**Hand-over after the visit: furry robotic pet cat**

The customer builds companion products for a large care group, which sells them to people who can't keep a live animal. They want a furry robotic pet cat that lies on a lap or bed, turns and nods its head and swings its tail. It should also blink, meow, purr, have a heartbeat the hand can feel, and answer strokes on head, back and chest.

They plan 30,000 a year. The group reopens the price every January, so they need 48 euros or less at the factory gate, with room to go lower.

What they asked for:
- At rest it fits their carton, 480 x 300 x 240 mm inside. It weighs no more than 1.2 kg, because frail users lift it.
- The head turns at least 30 degrees each way and nods at least 15 up and 20 down. The tail swings at least 25 each way.
- It runs 10 hours on a charge at a mean of 0.7 W. The supply is 3.7 V nominal, the class the group has cleared for transport, and it charges by USB-C.
- It takes a hand leaning on head or back with 100 N, a 70 N hug against the side of the head, and a child's 70 N pull on the nose.
- People will hold the head or tail while it moves. It must carry on afterwards without a repair.
- It lives indoors, in damp rooms as well as dry ones, among loose hair and lint.
- Off and mute must be easy for a carer to reach, but out of the user's sight.

It has to feel like an animal when hugged, so no hard edges under the hand. How it is built, and by whom, is open.

---

**What a lap asks of the cat**

The motions need little power; the hands set the loads. A push of only 10 N at the nose, 70 mm from the neck, is 0.7 N m, more than a small geared motor survives. So hand loads must go through bearings and stops, and each drive must be able to let go.

The hug bends the neck hardest. It acts about 150 mm above the floor, 134 mm above the neck's feet: 70 N x 0.134 m = 9.4 N m.

**Fitting the carton and the weight**

From the toes to the tail's axis is already 350 mm. A straight tail could be only 130 mm long in this carton, so the tail curls forward along the right haunch.

The ear tips stand about 76 mm above the nod axis, which must therefore stay below 164 mm. I put it at 134 mm, which leaves height for the turn drive and the cable way beneath.

A pouch cell under a leaning hand needs a hard shell. The torso has about 0.12 m² of surface. In 1 mm steel that is 0.94 kg, most of the allowance; in 2 mm ABS it is about 0.25 kg. ABS it is, under foam and fur.

**Three axes, one drive**

The turn servo hangs under a table in the chest. The nod servo lies crosswise on the turning yoke, on its own axis. Putting it in the head would crowd the eye screens, and a linkage from the torso would have to cross the turn axis.

For the tail, a chain of vertebrae pulled by cords would move more finely but needs many pieces and adjustment. One servo at the root and a nylon blade in a soft tail give the swing at far less cost.

All three axes use the same 3.7 V micro servo, which I count on for 0.1 N m running and 0.2 at stall.
- **Nod:** a head of about 170 g with its centre 30 mm out needs 0.05 N m. I estimate as much again for cloth drag, so nothing is left at the running figure.
- **Turn:** 220 g on the greased thrust face costs about 2.2 N x 0.2 x 20 mm = 0.009 N m. Cloth is the real load.
- **Tail:** 80 g at about 130 mm is 0.0014 kg m², which 0.1 N m accelerates easily.

**Keeping hands off the gears**

Between each servo and its load sits a sprung detent: two V-ridges in line, pressed together by 28 N. At 5.9 mm mean radius, with 45-degree flanks and friction of 0.2, it starts to slip at 28 x 5.9 x 1.5 = 0.25 N m. The ridges seat only every half turn, so a slipped detent finds its own place when the servo sweeps from stop to stop. The stops stand 5 degrees beyond each end of travel.

The servos only turn; plain bearings carry the load. Ball bearings would run more freely, but the price rules them out at these speeds.
- **Turn:** an acetal column with a 46 mm flange, held down by a polypropylene collar. The hug tips it with 70 N x 87 mm, so about 140 N lifts the collar's edge.
- **Nod:** a hollow 22.4 mm acetal trunnion on the left and a 3.5 mm shoulder screw on the right share a 100 N push about equally.
- **Tail:** a 26 mm hub inside an ABS bell, with a shoulder screw above.

The head's fork slides on to the trunnion from the front. A nose pull would draw it off again, so a rib in the rear skull closes the fork.

**Eyes without eyelids**

Moving lids would need another drive and gaps that collect lint. Two small screens blink and look about instead. They are 36 mm wide on a 38 mm pitch, 74 mm together, and fit the 98 mm skull. A solid acrylic lens in front of each enlarges the picture to fill the eye opening. It is 17 mm thick, which would cool slowly and sink in a mould, so it is turned and polished.

**A pelt that lets the neck turn**

At 35 degrees, cloth 62 mm from the axis moves 38 mm. Stretch fabric would take that up by pulling on a servo with no torque to spare. An inward pleat between flanks and ruff pays out twice its depth instead. The tail has a loose, unstuffed sleeve at its root for the same reason.

With the head fully left and up, the throat would still stretch about 6 mm. The ruff's pattern is therefore cut 6 mm longer there than the panel is drawn, and the spare cloth folds under the chin.

**Shells, cloth and foam at 30,000 a year**

This volume pays for injection moulds and cutting dies. The shells are ABS with 2 degrees of draft on the torso, parted 44 mm above the floor and joined by a lip. The turntable, the detents' ridged halves and the nod trunnion are acetal. Fur is cut and sewn. The paddings are moulded foam, so every cat has the same shape without hand stuffing.

**Power, sound and wires**

Ten hours at 0.7 W is 7 Wh. A 2,000 mAh cell holds 7.4 Wh. It gives 2 A steadily and 4 A at a peak, against about 2.1 A with all servos stalled.

The main board lies over the cell. The belly board carries USB-C, charger, reset and the three-position switch; a recess behind a cloth flap gives access. A third board sits behind the screens, so their ribbons never flex. One ten-core bundle and the nod servo's lead run down the hollow neck; the slots there pass their plugs.

The speaker faces up through a duct in the rump's padding. A vibration motor clamped under the back gives purr and heartbeat. Copper foils on crown, back and chest sense strokes.

**Building it and opening it again**

Face, neck and back are built as units. The lower shell takes controls, cell, main board and tail drive, then the neck. The chest cover is separate, so the back comes off with the head in place. The face slides on to the trunnion, then come pivot screw, detent and rear skull. The mechanism is run before the head's padding and the pelt go on.

For repair, one hand-sewn seam between the flanks is unpicked to reach the back's four screws. The cell is under the main board, so changing it is workshop work.

**Check against the brief**

- **Carton:** met, at about 410 x 260 x 210 mm at rest.
- **Mass:** met. My budget is 930 g; with foam paddings the parts add up to about 1,040 g, over budget but under 1.2 kg.
- **Travel:** the mechanism meets it, with 35 degrees each way, 20 up, 25 down, and 30 each way at the tail. Under the pelt the nod is missed for now: head and cloth take 0.05 + 0.05 = 0.1 N m, the servo's whole running figure. Before release, a spring between yoke and head must carry the head's 0.05 N m, which halves the nod's load. Its form and its hold on both have to be worked out, and room for it found on the pivot screw's side, as fork, stop and detent fill the trunnion's. The model lacks this spring. The turn, the tail's swing and the longer throat are to be tested under the pelt.
- **Ten hours at 0.7 W:** met with a new cell, 7.4 / 0.7 = 10.6 h. An aged cell will fall short: at 80% of its capacity it gives 8.5 h. Ten hours at that age take 7 / (0.8 x 3.7) = 2.4 Ah, so a larger cell and its tray must be drawn before release.
- **3.7 V and USB-C:** met, with one 3.7 V lithium polymer cell, charged from USB-C at 5 V and 0.8 A.
- **100 N on head and back, 70 N hug, 70 N nose pull:** to be tested. The nose's stem sees only 3.5 MPa, but its glue and lock washer decide. I would test the collar and the nod stop first, since a hand that follows the head down gains leverage on that stop: 100 N x 35 mm / 12 mm = 290 N. The stress in its 3.6 mm lug is still to be calculated.
- **Held head or tail:** to be tested. The servo is sold as 2.5 kg cm, or 0.245 N m, so a strong one comes very close to the detent's 0.25. To let go fully, the ridges climb 1 mm, where the spring presses with about 35 N: 35 x 5.9 x 1.5 = 0.31 N m. Whether the servo's acetal gears bear that has to be worked out; if not, a servo of the same torque with stronger gears is needed.
- **Damp and lint:** to be tested. The collar keeps fibres from the turn bearing. Damp nylon softens; I estimate 11 mm of sag at the tail's tip against 5 dry. The pile clears the floor by only about 3 mm, so it brushes it even dry. Even with the tail's whole weight on the floor, that drag is about 0.8 N x 0.5 x 130 mm = 0.05 N m, half the servo's running figure.
- **Blink, voice, purr, heartbeat, touch and soft feel:** the hardware is there; the firmware is still to be written, and all of it tested through the fur.
- **Hidden controls:** out of sight is met, under the belly flap; easy reach is to be tested with carers.
- **30,000 a year:** the processes suit it, but 60,000 turned lenses are the slow spot. Their cycle time must be settled with a supplier before tooling starts.
- **48 euros:** not costed, nor is the room to go lower; parts, sewing and assembly must be priced before release. One servo and detent set used three times, plain journals, a single-servo tail and shared small parts serve it.

design.py (build123d, millimetres) builds the pieces and their assembly, and ends with product, the parts list, where each made piece names the folder of its shop programs. Its other words: bodies: what moves as one, the first standing still; joins: how the copies of a body hold; joints: a tree, each at 0 in the pose drawn; holds_by: the pair that keeps a setting, or hand, or load; flexible: thin and springy; stops: copies that meet at the end of a range; cables: drawn only; order: each copy with the way it comes from, and how far; show: about six seconds of the product at work; slings: cloth or cord fast to two bodies; in_place: wound, tied or threaded where it sits; yearly: how many are made in a year; spec: the ratings, loads, sizes and flows of such a product; drives: what moves each axis; tools: tool points with their payload. Part 1 of 3:

FILE: design.py
"""Furry robotic pet cat: a lying cat that turns and nods its head and swings its tail.

The cat faces +x, with its yaw axis at x = y = 0. The head has a frame of its own, on the pitch axis: x to the nose, y to its left, z to the crown.
"""

import functools
import itertools
import math
from bisect import bisect

from build123d import *
from build123d.topology import two_d


# ---------------------------------------------------------------- axes and pose
NECK_Z = 134  # height at which the yaw and pitch axes meet
YAW, PITCH, SWING = -30, 12, 30
YAW_RANGE, PITCH_UP, PITCH_DOWN, SWING_RANGE = 35, 20, 25, 30
TAIL_X = -243  # tail axis
NECK = Pos(0, 0, NECK_Z) * Rot(0, 0, YAW)
HEAD = NECK * Rot(0, -PITCH, 0)
TAIL = Pos(TAIL_X, 0, 0) * Rot(0, 0, 180 + SWING)
AHEAD = Plane((0, 0, 0), x_dir=(0, 1, 0), z_dir=(1, 0, 0)).location
SKULL_FRAME = HEAD * AHEAD

# ---------------------------------------------------------------- the coat
CLOTH = 1  # fur cloth of 500 g/m2; each panel lies where its pile ends, and the hairs are gathered into locks
# A panel is shaped as it lies once sewn and filled; its flat pattern, darts and 6 mm of seam allowance are left out
SOLE = 3  # top of the belly cloth, on which the shell and the panels stand
# Lobes of the coat: centre, radii, fullness. Those off the middle stand on both sides.
BODY_LOBES = {
    "barrel": ((-128, 0, 52), (128, 66, 84), 2.3),
    "rump": ((-214, 0, 40), (70, 56, 60), 2),
    "haunch": ((-209, 32, 46), (59, 40, 48), 2.2),
    "withers": ((-84, 0, 76), (86, 64, 70), 2.3),
    "chest": ((0, 0, 58), (60, 64, 70), 2.3),
    "shoulder": ((-38, 40, 12), (54, 41, 70), 2),
    "upper arm": ((22, 42, 42), (28, 26, 34), 2),
    "neck": ((6, 0, 104), (60, 61, 48), 2.3),
}
HEAD_LOBES = {
    "cranium": ((11, 0, 21), (46, 52, 36), 2.8),
    "cheek": ((21, 30, 8), (31, 35, 36), 2.3),
    "temple": ((23, 32, 39), (24, 22, 21), 2.4),
    "nape": ((-12, 0, 10), (36, 46, 40), 2),
}
MUZZLE_LOBES = {
    "whisker pad": ((55, 14, -2), (17, 17, 15), 2.1),
    "bridge": ((56, 0, 14), (16, 13, 14), 2.2),
    "chin": ((53, 0, -14), (16, 19, 12), 2.2),
}
BODY_BLEND, HEAD_BLEND, NECK_BLEND, MUZZLE_BLEND = 22, 12, 20, 5
LONG_PILE, FACE_PILE, PAW_PILE, TAIL_PILE = 3.6, 1.4, 0.6, 5  # heights of the locks
LANES, FACE_LANES, LOCK_LENGTH, DROOP = 44, 30, 90, 0.002  # locks round the body and the face, and how fast they fall down the flanks
PILE_FROM, PILE_TO, PILE_SAG = (60, 0, 156), (-280, 0, 38), 42  # the pile lies round a sagging line from the nose to the root of the tail
NOSE_X, NOSE_Z = 70, 8
EYE_X, EYE_Y, EYE_Z, EYE_D, EYE_LEAN, EYE_LAND = 55, 22, 25, 19, 12, 11.5
EAR_AT, EAR_LEAN, EAR_TURN = (28, 42, 47), 42, 14  # middle of the ear's base; it leans and turns outward
EAR_W, EAR_H, EAR_T, EAR_CUP, EAR_SEAM = 42, 31, 13, 11, 2  # the seam with the lining runs a little ahead of the edge
# Seams, as planes across the cat: a point, and how far each falls to the front.
SHOULDER_SEAM = ((66, 0, 52), 28)
NAPE_SEAM, FACE_SEAM = ((59, 0, -36), 37), ((59, 0, -26), 61)  # in the head's frame; the throat belongs to the ruff, which folds in a bow
WRIST_SEAM = ((53, 38), -18)  # in plan: a point, and the way the paw heads
# The ruff is sewn to the flanks by an inward pleat, which pays out twice its depth as the head turns and bows
PLEAT_OPENING = [(51, 0), (48, 21), (31, 35), (0, 33), (-33, 26), (-62, 19), (-86, 0)]  # half of its fold, from the yaw axis
PLEAT_ROOM = (-2, 2.4)  # the slit between the paddings, in which it lies
TAIL_HOLE_X, TAIL_HOLE_Z = -275, (27, 49)  # the opening in the rump that the tail covers
# Limbs, as rows along their middle: x, y, z, half width, half height; then the length of the round end.
FORELEG = ([(-44, 46, 0, 18, 34), (-10, 56, 0, 27, 38), (22, 50, 8, 28, 33), (44, 42, 15, 25, 23), (58, 36, 17, 29, 23), (75, 32, 17, 30, 23)], 32)
HIND_LEG = ([(-205, 26, 2, 18, 28), (-184, 50, 4, 21, 31), (-164, 66, 10, 21, 25), (-144, 76, 14, 22, 21)], 24)
TAIL_Z = 30
TAIL_ROWS = ([(-224, 14, TAIL_Z, 28, 32), (-257, 1, TAIL_Z, 36, 34), (-272, -54, TAIL_Z, 24, 24), (-268, -104, TAIL_Z, 28, 23), (-234, -128, TAIL_Z, 27, 26), (-192, -126, TAIL_Z, 24, 26), (-141, -129, TAIL_Z, 26, 30)], 18)
SLEEVE_X, SLEEVE_Y = -236, -84  # the loose sleeve at the root of the tail ends here, and the stuffed tail begins
GUSSET_Y, GUSSET_AT, GUSSET_TURN = -30, (-244, -34, TAIL_Z), 218  # beyond this the sleeve only lies against the rump, closed by a gusset
TOES, TOE_DEPTH = (-13, 0, 13), 1
MASK = [(48, 0, 48), (46, 12, 49), (52, 16, 42), (56, 16, 33), (55, 22, 25), (53, 31, 17), (51, 43, 12), (46, 54, 6), (38, 72, -6)]  # edge of the tan cloth, from the brow through the eye to the cheek
MOUTH = [(67, 0, -3), (68, 3, -7), (68, 10, -11), (68, 9, -12), (68, 0, -9)]  # half of the parted lips
MOUTH_LAP = 3  # of the lining behind the lips
WHISKER_D, WHISKER_L, WHISKER_ROOT, WHISKER_HEAD = 0.5, 52, 2.3, (1.2, 0.3)  # the root ends in a melted head, behind the cloth
WHISKERS = [(3, 16), (0, 4), (-3, -7), (-6, -18)]  # height of the root, rise
WHISKER_AHEAD = 12
PAD_T, PAD_FLANGE, PAD_AHEAD = 2, 0.8, 3
TAIL_FILLING, TAIL_STUFFED = (24, 21.7), 0.44  # greatest half width, and half height; the root, up to this share of the length, is left empty
PADDING_X, PADDING_Z, PADDING_INSET = (-236, -32), 30, 2.8
CHEST_PADDING_Z, FILLING_INSET = (16, 45, 60, 80, 104), 2  # its sections; it is widest at the second
NECK_PADDING_TOP = [(90, 92), (56, 91), (48, 83), (34, 83), (-10, 104), (-48, 121), (-58, 170)]  # x, z: clear of the head's sweep and of the cloth that folds under the chin
NECK_PADDING_HOLE, BIB_AT, BIB_LEAN = ((-3, 0), (56, 44)), (58.5, 0, 78), 8  # round the column; the flat for the chest electrode
CHEEK_PADDING_Y, NAPE_PADDING_X, NECK_PADDING_LEVELS = (46, 53, 57, 60, 62), (-35, -39, -42.5, -44.5), (8, 15, 22, 30, 44)  # their sections
CHEEK_MIDDLE, NAPE_MIDDLE, NECK_MIDDLE, NAPE_PADDING_Z = (10, 21), (0, 14), (-10, 0), -8  # the nape's lower edge clears the neck padding as the head lifts

# ---------------------------------------------------------------- torso
WALL, DRAFT, SHELL_DRAFT = 2, 0.6, 2
TORSO_X, TORSO_HALF, TORSO_R = (-264, 45), 50, (49, 36)  # rear and front, with their corner radii
PARTING, FLOOR, BELLY_R = 44, SOLE + WALL, 16
DECK_Z, DECK_R, NECK_HOLE = 76, 24, 43
HUMP_X, HUMP_HALF, HUMP_CORNER, HUMP_Z, HUMP_R = (-192, -64), 45, 42, 126, 28  # brings the back electrode up under the fur
LIP, LAND, FIT = 1.5, 1, 0.1
COVER_X, COVER_LAP, LEDGE = -46, 3, 1.8  # the back comes off behind this joint, with the head in place
FOAM_GAP, FOAM_T = 1, 1.5  # foam pads are squeezed by a third
LUG_OUT, LUG_D, LUG_T, LUG_DEEP = 3, 6, 2, 10
TORSO_LUGS = [(x, s * (TORSO_HALF + LUG_OUT)) for x in (-205, -110, -12) for s in (1, -1)]
SMALL, LARGE = (2, 1.6, 4.2), (2.6, 2, 5.4)  # tapping screws: thread, pilot hole, boss
FOOT_Z = 16
CELL_AT, CELL, CELL_LEAD_Y = (-140, 0), (52.5, 34, 10), -9  # a 103450 pouch with its protection board on the end
SPEAKER_AT, SPEAKER_D, SPEAKER_H, GRILLE_D, GRILLE_PITCH, DUCT_D = (-216, 0), 40, 5.5, 3.6, 6, 30  # sounds upward, through a duct in the padding
STRAP_SPAN, STRAP_W = 50, 16
CELL_TOP, SPEAKER_Z = FLOOR + CELL[2] + 2 * FOAM_GAP, DECK_Z - WALL
SPEAKER_STRAP_Z = SPEAKER_Z - SPEAKER_H - FOAM_GAP
MIC_AT, MIC_D, MIC_H, BOOT_D, BOOT_BORE, BOOT_H = (-120, 0), 6, 2.7, 9, 5.7, 4.5
VIBRATOR_AT, VIBRATOR_D, VIBRATOR_L, CLAMP_SPAN = (-146, 0), 7, 20, 18
CEILING = HUMP_Z - WALL
VIBRATOR_Z = CEILING - VIBRATOR_D / 2 - 1
CLAMP_Z = VIBRATOR_Z - VIBRATOR_D / 2 - FOAM_GAP
FOIL, BACK_FOIL_X, FOIL_HOLE = 0.1, -128, 10  # the hole is over the microphone
BACK_FOIL, SMALL_FOIL, CELL_PAD, SCREEN_PAD, SMALL_PAD = ((64, 28), 6), ((30, 20), 6), ((48, 28), 2), ((20, 24), 3), ((11, 11), 2)  # size, corner radius
LEAD_HOLE, BACK_LEAD_X, CHEST_LEAD, HEAD_LEAD_Y = 3, -163, (33, -12), 10
PANEL_AT, PANEL, PANEL_DEEP, PANEL_RAMP = (-72, 15), (66, 34), (3, 0.5), (-6, 4)  # on the left of the belly; the ramp runs between these, from its middle
PANEL_R, FLAP_LAP = 3, 10
FLAP, TAPE = ((PANEL[0] + FLAP_LAP, PANEL[1] + 2 * FLAP_LAP), 5), ((PANEL[0], 8), 1)  # the pocket's flap, and the tapes of its hem and of its hook and loop
KNOB_X, KNOB_D, KNOB_TRAVEL, KNOB_ROOM = -19, 11, 4, 0.5
PORT_X, PORT = 25, (13, 7)  # USB-C: room for the plug's body round the socket's 8.4 x 2.6 mouth
PINHOLE_X, PINHOLE_Y, PINHOLE_D = 14, 8, 1.5
SWITCH, SWITCH_PEG = (13, 6, 5), (2, 2.5)
SWITCH_PINS, SWITCH_LEGS = (-4, -2, 2, 4), 12.2  # its terminals, the third in common, and the span of its frame's legs
SLIDER_Z, SLIDER_T = FLOOR + PANEL_DEEP[0], 1.2
SWITCH_Z = SLIDER_Z + SLIDER_T + 0.2

# ---------------------------------------------------------------- boards
BOARD_T, BOARD_HOLE, BOARD_R = 1.6, 2.2, 2
MAIN_BOARD, MAIN_Z = (70, 58), 24
MAIN_HOLES = [(a * 31, b * 25) for a in (1, -1) for b in (1, -1)]
MAIN_PLUGS = {"belly": (17, 23), "yaw": (29, 14), "pitch": (29, 2), "head": (30, -13), "chest": (22, -24), "mic": (13, -24), "vibrator": (4, -24), "back": (-5, -24), "speaker": (-30, -14), "tail": (-29, 14)}
BELLY_BOARD, BELLY_Z = (62, 32), SWITCH_Z + SWITCH[2]
BELLY_HOLES = [(a * 27.5, b * 12.5) for a in (1, -1) for b in (1, -1)]
BELLY_PLUGS = {"cell": (0, 10.5), "main": (0, -10.5)}
EYE_BOARD, EYE_BOARD_Z, EYE_NOTCH = (50, 52), 16.5, (8, 5)
EYE_HOLES = [(s * 20, -6) for s in (1, -1)] + [(s * 12, 39) for s in (1, -1)]
EYE_PLUGS = {"neck": (-16, 17), "head": (11.5, 19), "left": (19, 29), "right": (-19, 29)}

# ---------------------------------------------------------------- drives
SERVO_X, SERVO_W, SERVO_H, TOWER_D, TOWER_H = (-17.1, 5.9), 12, 26.5, 11.6, 4  # from the top of its gear tower, on the output's axis
SERVO_HOLES, SERVO_LUG_Z = (-19.6, 8.4), (-10.5, -8)
SPLINE_D, SPLINE_ROOT, SPLINE_TEETH, SPLINE_H, HORN_GAP = 4.8, 4.3, 20, 3.5, 0.5
SPLINE_BORE = 6  # depth of the output's M2 hole
LEAD_NOTCH, LEAD_NOTCH_Z = (2, 4), -4  # beside the pitch servo's window, for the root of its lead
HORN_D, HORN_T, HUB_D, RING_T, RIDGE, DOG_W, DOG_R = 16, 2.4, 7, 2, 1, 5, 10.5
SPRING_D, SPRING_WIRE, SPRING_COILS, SPRING_FREE, SPRING_L = 10, 1, 2, 10.5, 6.5  # presses with 28 N: the detent slips at 0.25 N m, over the servo's 0.2
# Each axis has a stop 5 deg beyond either end of its travel. A detent that has slipped drops back in as its servo sweeps from stop to stop,
# which it does on waking and after a hand has held the head.
PLATE_D, PLATE_T, PLATE_HOLE, HORN_SCREW = 11, 0.8, 2.2, 14
HORN_H = HORN_T + RING_T + SPRING_L
PIN_D, PIN_L, PIN_THREAD, PIN_HEAD = 3.5, 3.6, 4, (6, 1.5)  # shoulder of the pivot screws
PLAY, RUN = 0.2, 0.4  # round what stands still, and what moves
TABLE_Z, TABLE, FEET_X, FEET_Y, FOOT_T = 61, (64, 62), (14, -27), 36, 3.6
TABLE_T, TABLE_RIBS, TABLE_RIB, DOORWAY = 3.6, (21.5, -21.5, -29.8), (2.2, 8), 26  # the table is thick beside the servo and ribbed across; the leads leave by a doorway at the rear
FOOT_RIB, COLLAR_RIB, RIB_ASIDE = (6.2, 18), (11, 4.6), 3.5  # reach and height of the ribs on either side of each screw
YAW_SERVO_Z = TABLE_Z + 1.5
SEAT_PLAY, STOP_R = 0.7, 26  # round the turntable's flange, and to the tip of its stop lug
FLANGE_D, FLANGE_T, COLUMN_D, PLATFORM_Z, PLATFORM_T, STOP_HALF, OVERRUN = 46, 3.6, 36, 108, 3.2, 8, 5
COLLAR_D, COLLAR_T, COLLAR_Z, COLLAR_TOP, COLLAR_R = 65, 3.2, TABLE_Z + FLANGE_T + RUN, 80, 29
COLLAR_SCREWS = [(COLLAR_R * math.cos(math.radians(a)), COLLAR_R * math.sin(math.radians(a))) for a in range(0, 360, 60)]
CABLE_X, CABLE_SLOT, CABLE_HOLE, CABLE_WAY = -11.7, (17, 7.4), (-10, -3.9), (17, 7.6)  # both pass the plugs: JST GH 10-way 13.8 x 4.2, JST PH 3-way 7.8 x 4.5
BUNDLE_D, WIRE_D, GRIP = 3, 0.8, 0.2  # the neck bundle, a single core, and how much their clips are narrower
CLIP_X, CLIP_Z, CLIP_Y = -29.8, 45, (-4, 3)  # under the table, for the bundle and the pitch servo's lead
PITCH_SERVO_Y, UPRIGHT_T, UPRIGHT_W, UPRIGHT_TOP, PIN_SIDE = 15.5, (4.5, 4.2), (27.6, 12), (12.5, 6), -16
MOUNT_SIDE = PITCH_SERVO_Y + SERVO_LUG_Z[0]
CAP_Y, CAP_T, CAP_SEAT, POST_D = PITCH_SERVO_Y - TOWER_H + RUN, 2.4, MOUNT_SIDE + 3.6, 6.6  # the cap over the pitch servo
CAP_SCREWS, CAP_PEGS, PEG = [(9, 10.5), (-15, -10.5)], [(9, -10.5), (-15, 10.5)], (2.4, 2.5)  # up, forward
TRUNNION_D, TRUNNION_END, TRUNNION_PLAY, PITCH_STOP_R, PITCH_STOP_D = 22.4, 18.1, 0.3, 13.5, 3.6
TAIL_SERVO_Z, TAIL_HUB_D, CORE_Z, TAIL_HUB_TOP, TAIL_PIVOT_Z = 33, 26, 29.6, 49.5, 52.5
CORE_T, CORE_H, CORE_BALL = (4, 3.2), (13.4, 6), 8  # at root and tip
CORE_PATH = [(-276, -19), (-286, -44), (-281, -80), (-264, -110), (-232, -126), (-192, -126), (-146, -129)]  # a nylon blade on edge, in the tail's curl
CLEVIS_Z, CLEVIS, CLEVIS_FOOT = TAIL_PIVOT_Z + 0.3 + WALL, (12, 30.8), 20.5
TAIL_SLOT = 36

# ---------------------------------------------------------------- skull, in the head's frame
SKULL_X, SKULL_SPLIT, SKULL, SKULL_Z, SKULL_CORNER, SKULL_DRAFT, SKULL_R = (-30, 50.5), 14, (98, 77), 13.5, 33, 6, (22, 13)
SKULL_WALL, SKULL_LAND = 2.6, 1.2
SKULL_LUGS = [(s * (SKULL[0] / 2 + 2.6), z) for s in (1, -1) for z in (4, 23)]
THROAT_X, THROAT_W, THROAT_Z = (-34, 40), 41, -6
BRACKET_X, BRACKET_T, CHEEK_R, CHEEK_END, SPINE_W, SPINE_RIB, WEB = 25, 3, (15, 11), -16, 14, 6.5, 1.6
BRACKET_RIB, CHEEK_RIB, BUNDLE_CLIP = (2.2, 6), (2.2, 8), (5, -20, 16)  # thickness and height of the ribs across the bracket and along the pin cheek
BRACKET_POSTS = [(29, -6.5), (-29, -6.5), (0, 41.5)]
HORN_CHEEK, PIN_CHEEK, FORK_Y = (TRUNNION_END + 0.4, 22), (PIN_SIDE - PIN_L + 0.3, PIN_SIDE - 0.3), CAP_Y + CAP_T + 0.2
KEEPER_T, KEEPER_H = (2.4, 2), (32, 12)  # at root and tip
CARRIER_X, CARRIER_T = 43, 1.6
CARRIER_SCREWS = [(11, -6), (-11, -6), (0, 36)]
SCREEN, SCREEN_R, SCREEN_AT, SCREEN_GAP, SCREEN_FOAM_Y = (36, 38, 2.5), 8, (19, 17), 2, 14  # 1.89 inch across its 34 x 34
EYE_BOARD_X = CARRIER_X - SCREEN[2] - SCREEN_GAP
DOME_T, DOME_RISE, DOME_R, DOME_FLANGE, WINDOW_D = 1.2, 5.5, 12, 21.6, 16  # the window is the part of the screen that shows
IRIS_X, IRIS_D, IRIS_T, IRIS_GROOVE = 54, 15, 1, 1.1
LENS_FOOT, LENS_X = (WINDOW_D - 1, EYE_D - 0.8), CARRIER_X + PLAY  # its cone, from the screen to the flange
STEM_D, STEM_L, STEM_SEAT, STEM_PLAY = 5.5, 25, 68.6, 0.06
LOCK_D, LOCK_T, LOCK_H, LOCK_BITE = 11.5, 0.25, 1.3, 0.06  # push-on lock washer for a 5 mm stem


# ---------------------------------------------------------------- sculpting the coat
def ease(t):
    t = min(max(t, 0), 1)
    return t * t * (3 - 2 * t)


def blend(a, b, reach):
    """The union of two forms, rounded where they meet."""
    return min(a, b) - reach * max(1 - abs(a - b) / reach, 0) ** 3 / 6


def lobes(table, reach, x, y, z):
    """How far a point lies outside a table's lobes, blended into one form."""
    found = 1000
    for (cx, cy, cz), (a, b, c), n in table.values():
        for side in {cy, -cy}:
            p, q, r = abs(x - cx) / a + 1e-9, abs(y - side) / b, abs(z - cz) / c
            k = (p**n + q**n + r**n) ** (1 / n)
            found = blend(found, (k - 1) * k ** (n - 1) / math.hypot(p ** (n - 1) / a, q ** (n - 1) / b, r ** (n - 1) / c), reach)
    return found


def scatter(i, j=0):
    """A number from 0 to 1 that differs from lock to lock."""
    return (i * i * 0.618 + j * j * 0.414 + i * j * 0.732 + j * 0.27) % 1


def locks(along, across, lanes):
    """Height of the pile, 0 to 1: staggered locks that swell, narrow and end in a point."""
    high = 0
    for lane in (math.floor(across), math.floor(across) + 1):
        row, s = divmod(along * (0.8 + 0.4 * scatter(lane % lanes, 3)) + scatter(lane % lanes), 1)
        own = scatter(lane % lanes, row)
        t = (across - lane - 0.4 * (own - 0.5) * s) / (1 - 0.25 * s)
        if abs(t) < 1:
            high += (0.6 + 0.4 * own) * math.sin(math.pi * s**1.4) * math.cos(math.pi * t / 2) ** 2
    return high


def within(plane):
    """A function that gives a point's coordinates in a plane's frame."""
    origin, axes = tuple(plane.origin), [tuple(v) for v in (plane.x_dir, plane.y_dir, plane.z_dir)]
    return lambda x, y, z: [(x - origin[0]) * a + (y - origin[1]) * b + (z - origin[2]) * c for a, b, c in axes]


def seam_plane(point, fall, frame=Location()):
    return Plane(frame * Pos(point) * Rot(0, fall, 0))


EAR = Pos(EAR_AT) * Rot(-EAR_LEAN, 0, 0) * Rot(0, 0, EAR_TURN)
SHOULDER, NAPE, FACE = seam_plane(*SHOULDER_SEAM), seam_plane(*NAPE_SEAM, HEAD), seam_plane(*FACE_SEAM, HEAD)
PILE = Plane(PILE_FROM, x_dir=(0, 1, 0), z_dir=Vector(PILE_TO) - Vector(PILE_FROM))
NOSE_ASIDE = (HEAD * Pos(NOSE_X, 0, NOSE_Z)).position.Y
in_head, in_ear, in_pile, in_shoulder = map(within, (Plane(HEAD), Plane(EAR), PILE, SHOULDER))


def trunk(x, y, z):
    return lobes(BODY_LOBES, BODY_BLEND, x, y, z)


def sag(back):
    return PILE_SAG * math.sin(math.pi * back / math.dist(PILE_FROM, PILE_TO)) * ease(back / 80)


def spread(back):
    """How much the locks have parted along the spine, so far behind the nose."""
    return math.exp(DROOP * (math.hypot(back - 90, 30) + back - 90) / 2)


def coat(x, y, z, head=True, pile=1):
    """How far a point lies outside the fur of body and head."""
    u, v, w = in_head(x, y, z)
    aside, down, back = in_pile(x, y - head * NOSE_ASIDE * ease(in_shoulder(x, y, z)[2] / 60), z)
    along, out = math.hypot(aside, down, back), trunk(x, y, z)
    if head and along < 190:
        out = blend(out, lobes(HEAD_LOBES, HEAD_BLEND, u, v, w), NECK_BLEND)
    down -= sag(back)
    half, parted = math.atan2(abs(aside), -down) / 2, spread(back)
    turn, lock = math.atan2(math.sin(half), math.cos(half) * parted) / math.pi, along / LOCK_LENGTH + math.sqrt(along) / 12
    girth = math.hypot(aside, down) * math.tau * (math.cos(half) ** 2 * parted + math.sin(half) ** 2 / parted)
    long = ease((along - 45 - max(w, 0) / 2) / 30)
    for high, lanes in ((LONG_PILE * long * ease((x - TAIL_HOLE_X) / 22), LANES), (FACE_PILE * ease((along - 32) / 18) * (1 - long), FACE_LANES)):
        if pile and high:
            out -= min(high, (girth / lanes) ** 2 / 16) * locks(lock, turn * lanes, lanes)
    if head and along < 110:
        land = (u - EYE_X) * math.cos(math.radians(EYE_LEAN)) + (abs(v) - EYE_Y) * math.sin(math.radians(EYE_LEAN))
        out += (land - out) * ease((EYE_LAND + 8 - math.hypot(abs(v) - EYE_Y, w - EYE_Z)) / 8) * ease((u - 25) / 15)
        out = blend(out, lobes(MUZZLE_LOBES, MUZZLE_BLEND, u, v, w), MUZZLE_BLEND)
        out += (u - NOSE_X - out) * ease((10 - math.hypot(v, w - NOSE_Z - 1)) / 5) * ease((u - 45) / 10)
        out = -blend(-out, -in_ear(u, abs(v), w)[2], 5)
    return out


def reach(form, start, way, guess=50):
    """How far a ray runs from inside a form to its surface."""
    (x, y, z), (a, b, c) = start, way
    near, far, t, last = 0, math.inf, guess, None
    for _ in range(40):
        out = form(x + a * t, y + b * t, z + c * t)
        if abs(out) < 0.005:
            break
        near, far = (near, t) if out > 0 else (t, far)
        rate = (out - last[1]) / (t - last[0]) if last and t != last[0] else 1
        last, t = (t, out), t - out / max(rate, 0.2)
        if not near < t < far:
            t = (near + min(far, near + 20)) / 2
    return t


def steps(a, b, count):
    return [a + (b - a) * k / count for k in range(count + 1)]


def dome(along, across):
    """The direction at two angles from the top of a dome, as (forward, sideways, up)."""
    p, q = math.tan(math.radians(along / 2)), math.tan(math.radians(across / 2))
    return tuple(k / (1 + p * p + q * q) for k in (2 * p, 2 * q, 1 - p * p - q * q))


def drape(form, rays):
    """Rows of points on a form, from rows of rays (start, direction)."""
    rows, t = [], 50
    for row in rays:
        rows.append([Vector(start) + Vector(way) * (t := reach(form, start, way, t)) for start, way in row])
    return rows


def inset(rows, depth):
    """The same rows, laid deeper under their surface."""
    ring = (rows[0][0] - rows[0][-1]).length < 0.05
    last, end = len(rows) - 1, len(rows[0]) - 1
    beside = lambda j: ((j - 1) % end, (j + 1) % end) if ring else (max(j - 1, 0), min(j + 1, end))
    normal = lambda i, j: (rows[min(i + 1, last)][j] - rows[max(i - 1, 0)][j]).cross(rows[i][beside(j)[1]] - rows[i][beside(j)[0]]).normalized()
    middle = sum((p for row in rows for p in row), Vector()) / ((last + 1) * (end + 1))
    way = depth * math.copysign(1, sum(normal(i, j).dot(rows[i][j] - middle) for i in range(0, last, 3) for j in range(0, end, 3)))
    return [[p - normal(i, j) * way for j, p in enumerate(row)] for i, row in enumerate(rows)]


def surface(rows, span=28):
    """One smooth surface through rows of points, as faces of about so many rows and columns."""
    net, spline, faces = two_d.TColgp_HArray2OfPnt(1, len(rows), 1, len(rows[0])), two_d.GeomAPI_PointsToBSplineSurface(), []
    for i, row in enumerate(rows):
        for j, point in enumerate(row):
            net.SetValue(i + 1, j + 1, point.to_pnt())
    spline.Interpolate(net)
    whole = spline.Surface()
    marks = lambda knot, count: [knot(round(k)) for k in steps(1, count, math.ceil(count / span))]
    for u, v in itertools.product(itertools.pairwise(marks(whole.UKnot, whole.NbUKnots())), itertools.pairwise(marks(whole.VKnot, whole.NbVKnots()))):
        patch = whole.Copy()
        patch.Segment(*u, *v)
        faces.append(Face(two_d.BRepBuilderAPI_MakeFace(patch, 1e-7).Face()))
    return faces


def between(outer, inner):
    """The solid between two surfaces, each through rows of points."""
    top, under = surface(outer), surface(inner)
    edges = [(a, b, a @ 0.5) for p, q in zip(top, under) for a, b in zip(p.edges(), q.edges())]
    rims = [Face.make_surface_from_curves(a, b) for a, b, at in edges if sum((at - other).length < 0.001 for *_, other in edges) == 1]
    return Solid(Shell(top + under + rims))


def cloth(rows):
    return between(rows, inset(rows, CLOTH))


@functools.cache
def flank_rows():
    """Rows over the left side, from the chest to the tail; their columns follow the locks."""
    front, rear, rays = 110, 300, []
    for back, fan in [(front, a) for a in steps(-59, 0, 17)[:-1]] + [(s, 0) for s in steps(front, rear, 22)] + [(rear, a) for a in steps(0, 82, 10)[1:]]:
        fan, start = math.radians(fan), PILE.from_local_coords((0, sag(back), back))
        turns = [2 * math.atan2(math.sin(h) * spread(back + 70 * math.sin(fan)), math.cos(h)) for h in steps(-0.04, math.pi / 2 + 0.04, 2 * LANES + 3)]
        frame = PILE.rotated((0, 13 * max(fan, 0), 0))
        rays.append([(tuple(start), tuple((frame.x_dir * math.sin(t) - frame.y_dir * math.cos(t)) * math.cos(fan) + frame.z_dir * math.sin(fan))) for t in turns])
    return drape(lambda *p: coat(*p, head=False), rays)


def band_rows(low, high, middle, count, soft=0):
    """Rows round the neck or the head, from a little under one seam to a little over the next."""
    lines = []
    for plane in (low.offset(-7), high.offset(7)):
        start, ahead = middle - plane.z_dir * (middle - plane.origin).dot(plane.z_dir), Vector(0, 1, 0).cross(plane.z_dir).normalized()
        lines += drape(lambda *p: coat(*p, pile=0), [[(tuple(start), tuple(plane.z_dir.cross(ahead) * math.sin(a) - ahead * math.cos(a))) for a in steps(0, math.tau, 140)]])
    rows = drape(coat, [[(tuple(middle), tuple((a + (b - a) * t - middle).normalized())) for a, b in zip(*lines)] for t in steps(0, 1, count)])
    rows = [[(row[j - 1] + row[j] * soft + row[(j + 1) % len(row)]) / (soft + 2) for j in range(len(row))] for row in (row[:-1] for row in rows)] if soft else [row[:-1] for row in rows]
    return [row + row[:1] for row in rows]


@functools.cache
def face_rows():
    frame = Plane(HEAD * Pos(26, 0, 16) * Rot(0, FACE_SEAM[1], 0))
    way = lambda a, b: tuple(frame.from_local_coords(dome(a, b)) - frame.origin)
    return drape(coat, [[(tuple(frame.origin), way(a, b)) for a in steps(-91, 91, 84)] for b in steps(-91, 91, 84)])


def girth(table, marks, t):
    """A limb's half width and height, at a share of its length."""
    k = min(bisect(marks, t), len(marks) - 1)
    f = ease((t - marks[k - 1]) / (marks[k] - marks[k - 1]))
    return [table[k - 1][i] * (1 - f) + table[k][i] * f for i in (3, 4)]


def limb_rows(limb, up=1, span=132, pile=PAW_PILE, toes=TOES, pitch=3.5):
    """Rows over one side of a limb, from its root to its round end."""
    table, end = limb
    spine = Edge.make_spline([(x, y, z) for x, y, z, *_ in table])
    marks = [spine.param_at_point(Vector(x, y, z)) for x, y, z, *_ in table]
    lanes, rows = 14, []
    for t, a in [(t, 0) for t in steps(0, 1, round(spine.length / pitch / 2))] + [(1, a) for a in steps(0, span, round(span * end / 57 / pitch))[1:]]:
        wide, high = girth(table, marks, t)
        at, ahead = spine @ t, Vector((spine % t).X, (spine % t).Y).normalized()
        high = high if up > 0 else min(high, at.Z - SOLE - pile)
        aside, row = Vector(0, 0, 1).cross(ahead).normalized(), []
        for b in steps(-span, span, 2 * round(span / 2 / pitch)):
            p, q, r = dome(a, b)
            r *= 1 if up > 0 else 1.5 - r * r / 2  # underneath, the fur hangs to the floor
            out = ahead * (p * end) + aside * (q * wide) + Vector(0, 0, up * r * high)
            lift = pile * (1 - p**4) * locks((t * spine.length + p * end) / LOCK_LENGTH * 1.3, math.atan2(q, up * r) / math.tau * lanes, lanes)
            lift -= sum(TOE_DEPTH * ease(p * 1.6) * math.exp(-(((q * wide - y) / 3) ** 2)) for y in toes)
            row.append(at + out + out.normalized() * lift)
        rows.append(row)
    return rows


def ear_rows():
    """A flat pouch that runs to a blunt point, cupped toward the front."""
    rows = []
    for a in steps(-104, 104, 28):
        rows.append([])
        for b in steps(-104, 104, 24):
            across, deep, up = dome(a, b)
            down = math.acos(min(up, 1))
            rise = 1 - (math.hypot(down, 0.3) - 0.3) / (math.hypot(math.pi / 2, 0.3) - 0.3)
            rows[-1].append(Vector(deep * (EAR_T / 2 - CLOTH) * (1 + 0.7 * up * up) + EAR_CUP * (across**2 - 0.6), across * (EAR_W / 2 - CLOTH), rise * (EAR_H - CLOTH)))
    return inset(rows, -CLOTH)


def ear_cut(lining):
    """The ear's plan ahead of its seam, or behind it."""
    far = 40 if lining else -40
    with BuildSketch() as cut:
        with BuildLine():
            seam = Spline([(EAR_SEAM + EAR_CUP * (k * k - 0.6), k * (EAR_W / 2 - CLOTH)) for k in steps(-1.3, 1.3, 6)])
            Polyline(seam @ 0, (far, (seam @ 0).Y), (far, (seam @ 1).Y), seam @ 1)
        make_face()
    return cut.sketch


def seam_line(rows, span, sides=(88, 88), off=-0.1):
    """Where the inside of a limb's cloth stands so far off the body."""
    line = []
    for column in zip(*inset(rows, CLOTH)):
        depth = [coat(*p, head=False) - off for p in column]
        k = max(i for i, d in enumerate(depth) if d < 0 or i == 0)
        line.append(column[k] + (column[min(k + 1, len(column) - 1)] - column[k]) * (depth[k] / (depth[k] - depth[k + 1]) if depth[k] < 0 and k + 1 < len(column) else 0))
    first, last = (round((len(line) - 1) / 2 * (1 - side / span)) for side in sides)
    return line[first : len(line) - last]


def seam_cut(rows, span, sides=(88, 88)):
    """In plan, the part of a limb that lies outside the body."""
    line, rows = [Vector(p.X, p.Y) for p in seam_line(rows, span, sides)], inset(rows, CLOTH)
    root, ahead = rows[0][len(rows[0]) // 2], rows[3][len(rows[0]) // 2] - rows[0][len(rows[0]) // 2]
    root, ahead = Vector(root.X, root.Y), Vector(ahead.X, ahead.Y).normalized()
    aside = Vector(0, 0, 1).cross(ahead)
    line = [line[0] - aside * 8, *line, line[-1] + aside * 8]
    inside = [line[-1] - ahead * ((line[-1] - root).dot(ahead) + 12) + aside * 25, line[0] - ahead * ((line[0] - root).dot(ahead) + 12) - aside * 25]
    with BuildSketch() as cut:
        with Locations(root):
            Rectangle(420, 420)
        Polygon(*[(p.X, p.Y) for p in line + inside], align=None, mode=Mode.SUBTRACT)
    return cut.sketch


def local(plane, rows):
    inside = within(plane)
    return [[Vector(inside(*p)) for p in row] for row in rows]


def strip(plane, *seams):
    """In a plane, what lies to one side of some seams that stand square on it: (seam, 1 to keep its upper side or -1 its lower)."""
    with BuildSketch() as kept:
        Rectangle(800, 800)
        for seam, side in seams:
            at, way = plane.to_local_coords(seam.origin), plane.to_local_coords(plane.origin + seam.z_dir * side)
            with Locations(Pos(at.X, at.Y) * Rot(0, 0, math.degrees(math.atan2(way.Y, way.X)))):
                Rectangle(2000, 2000, align=(Align.MAX, Align.CENTER), mode=Mode.SUBTRACT)
    return kept.sketch


def on_face(points):
    """Points of the head, as they fall on the plane of the face seam."""
    return [tuple(FACE.to_local_coords((HEAD * Pos(p)).position))[:2] for p in points]


def both_sides(points):
    return [(x, -y, z) for x, y, z in points[::-1] if y] + points


def face_cut(tan):
    """The outline of the tan mask or of the white muzzle, with the openings for eyes, nose and mouth."""
    edge, lean = on_face(both_sides(MASK)), math.tan(math.radians(EYE_LEAN))
    rim = [(math.cos(a) * (EYE_D / 2 + 0.3), math.sin(a) * (EYE_D / 2 + 0.3)) for a in steps(0, math.tau, 12)[:-1]]
    far = -140 if tan else 40
    with BuildSketch() as cut:
        with BuildLine():
            Spline(edge)
            Polyline(edge[-1], (edge[-1][0], 90), (far, 90), (far, -90), (edge[0][0], -90), edge[0])
        make_face()
        for s in (1, -1):
            add(Face(Wire([Edge.make_spline(on_face([(EYE_X - CLOTH / 2 - a * lean, s * (EYE_Y + a), EYE_Z + b) for a, b in rim]), periodic=True)])), mode=Mode.SUBTRACT)
        if not tan:
            Polygon(*on_face(both_sides(MOUTH)), align=None, mode=Mode.SUBTRACT)
            with Locations(*on_face([(NOSE_X - CLOTH / 2, 0, NOSE_Z + 1)])):
                Circle(STEM_D / 2 + 0.5, mode=Mode.SUBTRACT)
    return cut.sketch


def mouth_pattern():
    """The lining that closes the parted lips from behind."""
    lips = on_face(both_sides(MOUTH))
    (low, high), half = (pick(x for x, _ in lips) + way * MOUTH_LAP for pick, way in ((min, -1), (max, 1))), max(y for _, y in lips) + MOUTH_LAP
    rays = [[(tuple(FACE.from_local_coords((x, y, -8))), tuple(FACE.z_dir)) for x in steps(low - 2, high + 2, 14)] for y in steps(-half - 2, half + 2, 20)]
    with BuildSketch() as outline:
        with Locations(((low + high) / 2, 0)):
            RectangleRounded(high - low, 2 * half, 4)
    return local(FACE, inset(drape(coat, rays), CLOTH)), outline.sketch, True


FLANK = Plane(SHOULDER.origin, x_dir=-SHOULDER.z_dir, z_dir=(0, 1, 0))
RUFF = Plane(SHOULDER.origin, x_dir=SHOULDER.z_dir, z_dir=SHOULDER.z_dir.cross(NAPE.z_dir))
HOOD = Plane(NAPE.origin, x_dir=NAPE.z_dir, z_dir=NAPE.y_dir)
FLOOR_PLANE, TAIL_TOP, TAIL_UNDER = Plane.XY.offset(SOLE), Plane.XY.offset(TAIL_Z), Plane((0, 0, TAIL_Z), x_dir=(1, 0, 0), z_dir=(0, 0, -1))
GUSSET = Plane(Pos(GUSSET_AT) * Rot(0, 0, GUSSET_TURN) * AHEAD)
WRIST = Plane(Pos(WRIST_SEAM[0]) * Rot(0, 0, WRIST_SEAM[1]) * AHEAD)
TAIL_SPAN, LEG_SPAN = 96, 132


@functools.cache
def tail_rows(up):
    return limb_rows(TAIL_ROWS, up, TAIL_SPAN, TAIL_PILE, (), 3)


def gusset_pattern():
    """The sleeve's inner side where it lies against the rump."""
    off, start = CLOTH + 0.2, GUSSET.from_local_coords((0, 0, -25))
    rays = [[(tuple(start), tuple((GUSSET.from_local_coords((x, y, 25)) - start).normalized())) for x in steps(-33, 33, 22)] for y in steps(-42, 36, 26)]
    top, under = ([p for p in seam_line(tail_rows(up), TAIL_SPAN, (84, 84), off) if p.Y < GUSSET_Y] for up in (1, -1))
    with BuildSketch() as outline:
        Polygon(*[(p.X, p.Y) for p in local(GUSSET, [top + under[::-1]])[0]], align=None)
    return local(GUSSET, drape(lambda *p: coat(*p, head=False) - off, rays)), outline.sketch, True


@functools.cache
def pattern(name):
    """A panel in its own frame: the rows of its surface, its outline seen along z, and whether it ends on the plane z = 0."""
    if name == "flank":
        edge = FLANK.location.inverse() * Pos(TAIL_HOLE_X, 0, sum(TAIL_HOLE_Z) / 2) * Rot(-90, 0, 0)
        hole = edge * RectangleRounded(40, TAIL_HOLE_Z[1] - TAIL_HOLE_Z[0], 5, align=(Align.MAX, Align.CENTER), mode=Mode.PRIVATE)
        return local(FLANK, flank_rows()), strip(FLANK, (SHOULDER, -1), (FLOOR_PLANE, 1)) - hole, True
    if name == "ruff":
        return local(RUFF, band_rows(SHOULDER, NAPE, Vector(-2, 0, 104), 22)), strip(RUFF, (SHOULDER, 1), (NAPE, -1)), False
    if name == "hood":
        return local(HOOD, band_rows(NAPE, FACE, (HEAD * Pos(14, 0, 10)).position, 20, 5)), strip(HOOD, (FACE, -1), (NAPE, 1)), False
    if name in ("mask", "muzzle"):
        return local(FACE, face_rows()), face_cut(name == "mask"), True
    if name == "mouth":
        return mouth_pattern()
    if name in ("ear", "ear lining"):
        return ear_rows(), ear_cut(name == "ear lining"), True
    if name in ("foreleg", "forepaw"):
        rows = limb_rows(FORELEG, span=LEG_SPAN)
        return local(FLOOR_PLANE, rows), seam_cut(rows, LEG_SPAN, (68, 88)) & strip(Plane.XY, (WRIST, 1 if name == "forepaw" else -1)), True
    if name == "hind leg":
        rows = limb_rows(HIND_LEG, span=LEG_SPAN)
        return local(FLOOR_PLANE, rows), seam_cut(rows, LEG_SPAN), True
    if name == "gusset":
        return gusset_pattern()
    rows = tail_rows(1 if name.endswith("top") else -1)
    seam, rump = Plane((0, SLEEVE_Y, 0), z_dir=(0, 1, 0)), Plane.YZ.offset(SLEEVE_X)
    outline = strip(Plane.XY, (seam, -1)) if name.startswith("tail") else seam_cut(rows, TAIL_SPAN) & strip(Plane.XY, (seam, 1), (rump, -1))
    if name.endswith("top"):
        return local(TAIL_TOP, rows), outline, True
    return local(TAIL_UNDER, rows), outline.mirror(Plane.XZ), True


@functools.cache
def panel(name):
    rows, outline, seated = pattern(name)
    sheet = cloth(rows)
    with BuildPart() as part:
        add(sheet, clean=False)
        extrude(outline if seated else Pos(Z=-250) * outline, 300 if seated else 500, dir=(0, 0, 1), mode=Mode.INTERSECT, clean=False)
    return Part([max(part.solids(), key=lambda s: s.bounding_box(optimal=False).diagonal)])


def make_left_flank():
    return panel("flank")


def make_right_flank():
    return panel("flank").mirror(Plane.XY)


def make_ruff():
    return panel("ruff")


def make_hood():
    return panel("hood")


def make_mask():
    return panel("mask")


def make_muzzle():
    return panel("muzzle")

def make_ear():
    return panel("ear")


def make_ear_lining():
    return panel("ear lining")


def make_mouth_lining():
    return panel("mouth")


def make_left_forepaw():
    return panel("forepaw")


def make_right_forepaw():
    return panel("forepaw").mirror(Plane.XZ)


def make_left_foreleg():
    return panel("foreleg")


def make_right_foreleg():
    return panel("foreleg").mirror(Plane.XZ)


def make_left_hind_leg():
    return panel("hind leg")


def make_right_hind_leg():
    return panel("hind leg").mirror(Plane.XZ)


def make_sleeve_top():
    return panel("sleeve top")


def make_sleeve_underside():
    return panel("sleeve under")


def make_sleeve_gusset():
    return panel("gusset")


def make_tail_top():
    return panel("tail top")


def make_tail_underside():
    return panel("tail under")


# ---------------------------------------------------------------- features that the mouldings share
UP, DOWN = (Align.CENTER, Align.CENTER, Align.MIN), (Align.CENTER, Align.CENTER, Align.MAX)
ADD, CUT, KEEP = Mode.ADD, Mode.SUBTRACT, Mode.INTERSECT


def slope(angle):
    return math.tan(math.radians(angle))


def turned(places, *profile, mode=ADD):
    """A round feature at each place, from its (diameter, z) points."""
    with BuildSketch(Plane.XZ) as section:
        Polygon((0, profile[0][1]), *[(d / 2, z) for d, z in profile], (0, profile[-1][1]), align=None)
    with BuildPart() as one:
        revolve(section.sketch, Axis.Z)
    add([(place if isinstance(place, Location) else Pos(*place)) * one.part for place in places], mode=mode)


def pilots(places, mouth, bottom, screw=SMALL):
    turned(places, (screw[0] + 0.2, mouth), (screw[1] + 0.06, mouth + math.copysign(0.4, bottom - mouth)), (screw[1] - 0.1, bottom), mode=CUT)


def bosses(places, root, tip, screw=SMALL, deep=6):
    turned(places, (screw[2] + 2 * abs(tip - root) * slope(DRAFT), root), (screw[2], tip))
    pilots(places, tip, tip + math.copysign(deep, root - tip), screw)


def holes(places, d, low, high):
    turned(places, (d, low), (d, high), mode=CUT)


def block(at, size, root, tip, radius=0, draft=DRAFT, mode=ADD):
    """A pad that narrows from its root to its tip; size is that of the root."""
    with BuildSketch(Plane.XY.offset(root)) as plan:
        with Locations(at):
            RectangleRounded(*size, radius) if radius else Rectangle(*size)
    way = Plane((0, 0, root), z_dir=(0, 0, tip - root))
    face = plan.sketch.face()
    extrude(face if face.normal_at().dot(way.z_dir) > 0 else -face, abs(tip - root), taper=draft, mode=mode)


def corner_ribs(places, reach, height, thick=1.5):
    """A triangular rib at each place, which stands on a flange with its back in a wall."""
    with BuildPart() as one:
        for z, length in ((0, reach), (height, 1)):
            with BuildSketch(Plane.XY.offset(z)):
                Rectangle(length, thick - 2 * z * slope(DRAFT), align=(Align.MIN, Align.CENTER))
        loft(ruled=True)
    add([place * one.part for place in places])


def oblong(x, half, radii, less, z):
    """A plan from x[0] to x[1], with a corner radius for each end, drawn in by less."""
    with BuildSketch(Plane.XY.offset(z)) as plan:
        with Locations((sum(x) / 2, 0)):
            Rectangle(x[1] - x[0] - 2 * less, 2 * (half - less))
        fillet(plan.vertices().group_by(Axis.X)[0], radii[0] - less)
        fillet(plan.vertices().group_by(Axis.X)[-1], radii[1] - less)
    return plan.sketch.face()


def pillow(plan, height, draft, radius):
    """A drafted body on a plan, with its far edge rounded."""
    with BuildPart() as form:
        extrude(plan if height > 0 else -plan, abs(height), taper=draft)
        fillet(form.faces().sort_by(Axis.Z)[-1 if height > 0 else 0].edges(), radius)
    return form.part


def tongue(plan, z, way, wall=WALL, land=LAND):
    """The lip on a shell's rim, along the inner half of its wall."""
    extrude(plan(land + FIT, z), LIP, dir=(0, 0, way))
    extrude(plan(wall, z), LIP, dir=(0, 0, way), mode=CUT)


def rebate(plan, z, way, land=LAND):
    extrude(plan(land, z), LIP + PLAY, dir=(0, 0, way), mode=CUT)


def lug(at, toward, root, tip, width=LUG_D):
    """An ear outside a shell's wall, which reaches toward the shell."""
    with BuildSketch(Plane.XY.offset(root)) as plan:
        with Locations(Pos(*at) * Rot(0, 0, toward) * Pos(LUG_OUT / 2 + 0.5, 0)):
            SlotCenterToCenter(LUG_OUT + 1, width)
    extrude(plan.sketch.face() if tip > root else -plan.sketch.face(), abs(tip - root), taper=1)


def moved(points, by):
    return [(x + by[0], y + by[1]) for x, y in points]


def pair(at, span):
    return moved([(0, span / 2), (0, -span / 2)], at)


# ---------------------------------------------------------------- torso
def torso_plan(less, z):
    return oblong(TORSO_X, TORSO_HALF, TORSO_R, less, z)


def belly_form(less=0):
    return pillow(torso_plan(less, PARTING), SOLE + less - PARTING, SHELL_DRAFT, BELLY_R - less)


def back_form(less=0):
    deck = pillow(torso_plan(less, PARTING), DECK_Z - less - PARTING, SHELL_DRAFT, DECK_R - less)
    return deck + pillow(oblong(HUMP_X, HUMP_HALF, (HUMP_CORNER,) * 2, less, PARTING), HUMP_Z - less - PARTING, SHELL_DRAFT, HUMP_R - less)


def panel_form(more=0):
    """The control panel's recess, deep at the slider and shallow at the socket."""
    (x, y), (length, width), (deep, shallow) = PANEL_AT, PANEL, (SOLE + d + more for d in PANEL_DEEP)
    with BuildPart() as form:
        block(PANEL_AT, (length + 2 * more, width + 2 * more), SOLE, deep, PANEL_R + more, 5)
        with BuildSketch(Plane.XZ):
            Polygon((x + PANEL_RAMP[0], deep), (x + PANEL_RAMP[1], shallow), (x + length, shallow), (x + length, 20), (x + PANEL_RAMP[0], 20), align=None)
        extrude(amount=TORSO_HALF, both=True, mode=CUT)
    return form.part


NECK_FEET = [(x, s * FEET_Y) for x in FEET_X for s in (1, -1)]
RESET_AT = (PANEL_AT[0] + PINHOLE_X, PANEL_AT[1] - PINHOLE_Y)
CLEVIS_FEET = pair((TAIL_X, 0), 2 * CLEVIS_FOOT)
KNOB_AT, KNOB_MIDDLE = (PANEL_AT[0] + KNOB_X - KNOB_TRAVEL / 2, PANEL_AT[1]), (PANEL_AT[0] + KNOB_X, PANEL_AT[1])
GRILLE = moved([(0, 0)] + [(k * GRILLE_PITCH * math.cos(a), k * GRILLE_PITCH * math.sin(a)) for k in (1, 2) for a in steps(0, math.tau, 6 * k)[1:]], SPEAKER_AT)


def tail_slot():
    """Open at the rim."""
    with BuildPart() as notch:
        block((TORSO_X[0] + 3, 0), (16, TAIL_SLOT), PARTING + LIP + 1, CORE_Z - 1.5, draft=3)
    return notch.part


def make_lower_shell():
    with BuildPart() as shell:
        add(belly_form())
        for x, y in TORSO_LUGS:
            lug((x, y), math.copysign(90, -y), PARTING, PARTING - LUG_DEEP)
        add(belly_form(WALL), mode=CUT)
        tongue(torso_plan, PARTING, 1)
        pilots(TORSO_LUGS, PARTING, PARTING - LUG_DEEP + 1, LARGE)
        add(tail_slot(), mode=CUT)
        add(panel_form(WALL))
        add(panel_form(), mode=CUT)
        with BuildSketch(Plane.XY.offset(SOLE)):
            with Locations(KNOB_MIDDLE):
                SlotOverall(KNOB_D + KNOB_TRAVEL + 2 * KNOB_ROOM, KNOB_D + KNOB_ROOM)
            with Locations((PANEL_AT[0] + PORT_X, PANEL_AT[1])):
                RectangleRounded(PORT[1], PORT[0], 3)
            with Locations(*pair((PANEL_AT[0] + PINHOLE_X, PANEL_AT[1]), 2 * PINHOLE_Y)):
                Circle(PINHOLE_D / 2)
        extrude(amount=SLIDER_Z - SOLE, mode=CUT)
        turned([RESET_AT], (4.2, FLOOR + PANEL_DEEP[1]), (4, BELLY_Z - 2.2))  # leads the pin to the reset button
        holes([RESET_AT], PINHOLE_D, SOLE, BELLY_Z)
        block(CELL_AT, (CELL[0] + 4, CELL[1] + 4), FLOOR, CELL_TOP - 1, 2)
        block(CELL_AT, (CELL[0] + 1.2, CELL[1] + 1.2), CELL_TOP - 1, FLOOR, 0.8, mode=CUT)
        block((CELL_AT[0] + CELL[0] / 2 + 1, CELL_LEAD_Y), (5, 6), CELL_TOP, FLOOR + 3, draft=2, mode=CUT)
        bosses(pair(CELL_AT, STRAP_SPAN), FLOOR, CELL_TOP)
        bosses(moved(MAIN_HOLES, CELL_AT), FLOOR, MAIN_Z)
        for x, y in moved(BELLY_HOLES, PANEL_AT):
            bosses([(x, y)], FLOOR + PANEL_DEEP[x > PANEL_AT[0]], BELLY_Z, deep=5.5)
        bosses(CLEVIS_FEET, FLOOR - 0.5, FOOT_Z)
        bosses([(TAIL_X - SERVO_HOLES[0], 0)], FLOOR, TAIL_SERVO_Z + SERVO_LUG_Z[0], deep=6.5)
        bosses([(TAIL_X - SERVO_HOLES[1], 0)], FLOOR + 0.2, TAIL_SERVO_Z + SERVO_LUG_Z[0], deep=6.5)
        bosses(NECK_FEET, FLOOR - 0.3, FOOT_Z, LARGE, 9)
    return shell.part


def behind(x):
    return Pos(x, 0, 0) * Box(400, 200, 400, align=(Align.MAX, Align.CENTER, Align.CENTER), mode=Mode.PRIVATE)


@functools.cache
def back_wall():
    """The wall of the upper shell and the chest cover, with its lugs."""
    with BuildPart() as shell:
        add(back_form())
        for x, y in TORSO_LUGS:
            lug((x, y), math.copysign(90, -y), PARTING, PARTING + LUG_T)
        add(back_form(WALL), mode=CUT)
        rebate(torso_plan, PARTING, 1)
        holes(TORSO_LUGS, LARGE[0] + PLAY, PARTING, PARTING + LUG_T)
    return shell.part


def make_chest_cover():
    band = behind(COVER_X + COVER_LAP) - behind(COVER_X - COVER_LAP)
    ledge = (back_form(WALL - 0.5) - back_form(WALL + LEDGE)) & band  # runs on under the upper shell
    joint = behind(COVER_X) - back_form(WALL + PLAY)
    with BuildPart() as cover:
        extrude(torso_plan(-0.4, PARTING), LUG_T, taper=SHELL_DRAFT)  # a bead stiffens the open rim
        add(back_form(WALL), mode=CUT)
        add([back_wall(), ledge])
        add(joint, mode=CUT)
        rebate(torso_plan, PARTING, 1)
        holes(TORSO_LUGS, LARGE[0] + PLAY, PARTING, PARTING + LUG_T)
        turned([(0, 0)], (NECK_HOLE + 0.6, DECK_Z - WALL - 1), (NECK_HOLE, DECK_Z), mode=CUT)
        holes([CHEST_LEAD], LEAD_HOLE, DECK_Z - 10, DECK_Z)
    return cover.part


def make_upper_shell():
    with BuildPart() as shell:
        add(back_wall())
        add(behind(COVER_X - RUN), mode=KEEP)
        turned([MIC_AT], (BOOT_D + 3, CEILING), (BOOT_D + 2.8, CEILING - BOOT_H))
        turned([MIC_AT], (BOOT_D - 0.4, CEILING), (BOOT_D - PLAY, CEILING - BOOT_H + 0.4), (BOOT_D + 0.4, CEILING - BOOT_H), mode=CUT)
        holes([MIC_AT, (BACK_LEAD_X, 0)], LEAD_HOLE, CEILING - 0.5, HUMP_Z)
        turned([SPEAKER_AT], (SPEAKER_D + 3, SPEAKER_Z), (SPEAKER_D + 2.8, SPEAKER_Z - 2.5))
        turned([SPEAKER_AT], (SPEAKER_D + PLAY, SPEAKER_Z), (SPEAKER_D + 0.6, SPEAKER_Z - 2.5), mode=CUT)
        holes(GRILLE, GRILLE_D, SPEAKER_Z, DECK_Z)
        bosses(pair(SPEAKER_AT, STRAP_SPAN), SPEAKER_Z + 0.5, SPEAKER_STRAP_Z)
        for x in (-6, 6):
            block((VIBRATOR_AT[0] + x, 0), (1.4, VIBRATOR_D + 4), CEILING, VIBRATOR_Z)
        with Locations((*VIBRATOR_AT, VIBRATOR_Z)):
            Cylinder(VIBRATOR_D / 2, VIBRATOR_L, rotation=(0, 90, 0), mode=CUT)
        for x in (-1, 1):
            block((VIBRATOR_AT[0] + x * (VIBRATOR_L / 2 + 1), 0), (1.4, 5), CEILING, CEILING - 3)
        bosses(pair(VIBRATOR_AT, CLAMP_SPAN), CEILING, CLAMP_Z)
    return shell.part


def bar(span, width):
    with BuildPart() as strap:
        block((0, 0), (width, span + 8), 0, WALL, 4, 3)
        holes(pair((0, 0), span), SMALL[0] + PLAY, 0, WALL)
        for x in (-1, 1):
            block((x * (width / 2 - 1.5), 0), (1.2, span - 2), WALL, WALL + 2, draft=2)
    return strap.part


def make_strap():
    return bar(STRAP_SPAN, STRAP_W)


def make_vibrator_clamp():
    return bar(CLAMP_SPAN, 12)


def make_slider():
    with BuildPart() as slider:
        block((0, 0), (KNOB_D + 2 * KNOB_TRAVEL + 2, KNOB_D + 3), 0, SLIDER_T, 2, 3)
        turned([(0, 0)], (KNOB_D, 0), (KNOB_D, -WALL), (KNOB_D - 1.2, -WALL - 0.6))
        block((0, 0), (SWITCH_PEG[0] + PLAY,) * 2, SLIDER_T, -1.4, draft=1, mode=CUT)
    return slider.part


def make_switch():
    with BuildPart() as case:
        Box(*SWITCH, align=UP)
        Box(SWITCH_PEG[0] + KNOB_TRAVEL, SWITCH_PEG[0] + 0.1, 1, align=UP, mode=CUT)
        with Locations((0, 0, 1)):
            Box(5 + KNOB_TRAVEL, 4.1, 1.6, align=UP, mode=CUT)
    return case.part


def make_switch_peg():
    with BuildPart() as peg:
        with Locations((0, 0, 1.05)):
            Box(5, 4, 1.5, align=UP)
            Box(SWITCH_PEG[0], SWITCH_PEG[0], SWITCH_PEG[1] + 1.05, align=DOWN)
    return peg.part


def sheet(size, radius, thickness):
    with BuildPart() as piece:
        block((0, 0), size, 0, thickness, radius, 0)
    return piece.part


def make_cell():
    with BuildPart() as cell:
        Box(*CELL, align=UP)
        fillet(cell.edges().filter_by(Axis.X), 3)
    return cell.part


def make_cell_foam():
    return sheet(*CELL_PAD, FOAM_T)


def make_small_foam():
    return sheet(*SMALL_PAD, FOAM_T)


def make_speaker():
    with BuildPart() as speaker:
        turned([(0, 0)], (SPEAKER_D, 0), (SPEAKER_D, 2), (SPEAKER_D - 4, 2.2), (20, 3.5), (18, 3.5), (18, SPEAKER_H))
        turned([(0, 0)], (SPEAKER_D - 4, 0), (16, 1.8), mode=CUT)
    return speaker.part


def make_microphone():
    with BuildPart() as capsule:
        Cylinder(MIC_D / 2, MIC_H, align=UP)
    return capsule.part


def make_microphone_boot():
    with BuildPart() as boot:
        turned([(0, 0)], (BOOT_D, 0), (BOOT_D - PLAY, BOOT_H))
        turned([(0, 0)], (BOOT_BORE, 0), (BOOT_BORE, MIC_H), (LEAD_HOLE, MIC_H), (LEAD_HOLE, BOOT_H), mode=CUT)
    return boot.part


def make_vibrator():
    with BuildPart() as motor:
        Cylinder(VIBRATOR_D / 2, VIBRATOR_L, rotation=(0, 90, 0))
        chamfer(motor.edges().filter_by(GeomType.CIRCLE), 0.4)
    return motor.part


def make_back_electrode():
    with BuildPart() as foil:
        add(sheet(*BACK_FOIL, FOIL))
        holes([(MIC_AT[0] - BACK_FOIL_X, 0)], FOIL_HOLE, 0, FOIL)
    return foil.part


def make_small_electrode():
    return sheet(*SMALL_FOIL, FOIL)


def board(size, screws):
    with BuildPart() as plate:
        block((0, 0), size, 0, BOARD_T, BOARD_R, 0)
        holes(screws, BOARD_HOLE, 0, BOARD_T)
    return plate.part


def make_main_board():
    return board(MAIN_BOARD, MAIN_HOLES)


def make_belly_board():
    return board(BELLY_BOARD, BELLY_HOLES)


def make_eye_board():
    with BuildPart() as plate:
        add(board(EYE_BOARD, [(y, z - EYE_BOARD_Z) for y, z in EYE_HOLES]))
        block((0, EYE_BOARD[1] / 2), (EYE_NOTCH[0], 2 * EYE_NOTCH[1]), 0, BOARD_T, 1, 0, CUT)
    return plate.part


# ---------------------------------------------------------------- servos and their detent horns
def spline(z, height, mode):
    radii = [SPLINE_D / 2, SPLINE_ROOT / 2]
    with BuildSketch(Plane.XY.offset(z)) as teeth:
        Polygon(*[(radii[k % 2] * math.cos(a), radii[k % 2] * math.sin(a)) for k, a in enumerate(steps(0, math.tau, 2 * SPLINE_TEETH)[1:])], align=None)
    extrude(teeth.sketch, height, mode=mode)


def make_servo():
    middle = (sum(SERVO_X) / 2, 0)
    with BuildPart() as case:
        block(middle, (SERVO_X[1] - SERVO_X[0], SERVO_W), -SERVO_H, -TOWER_H, 0.8, 0)
        block(middle, (SERVO_HOLES[1] - SERVO_HOLES[0] + 4.4, SERVO_W - 0.4), *SERVO_LUG_Z, 1, 0)
        turned([(0, 0)], (TOWER_D, -TOWER_H), (TOWER_D, -0.4), (TOWER_D - 0.8, 0))
        turned([(-6, 0)], (5.6, -TOWER_H), (5.6, -0.4), (4.8, 0))
        holes([(x, 0) for x in SERVO_HOLES], SMALL[0] + PLAY, *SERVO_LUG_Z)
        turned([(0, 0)], (4.06, -9.05), (4.06, -3.05), (10.2, -3.05), (10.2, -0.95), (SPLINE_D + 0.06, -0.95), (SPLINE_D + 0.06, 0), mode=CUT)
    return case.part


def make_servo_output():
    with BuildPart() as shaft:
        turned([(0, 0)], (4, -9), (4, -3), (10, -3), (10, -1), (SPLINE_D, -1), (SPLINE_D, HORN_GAP))
        spline(HORN_GAP, SPLINE_H - HORN_GAP, ADD)
        holes([(0, 0)], 2, SPLINE_H - SPLINE_BORE, SPLINE_H)
    return shaft.part
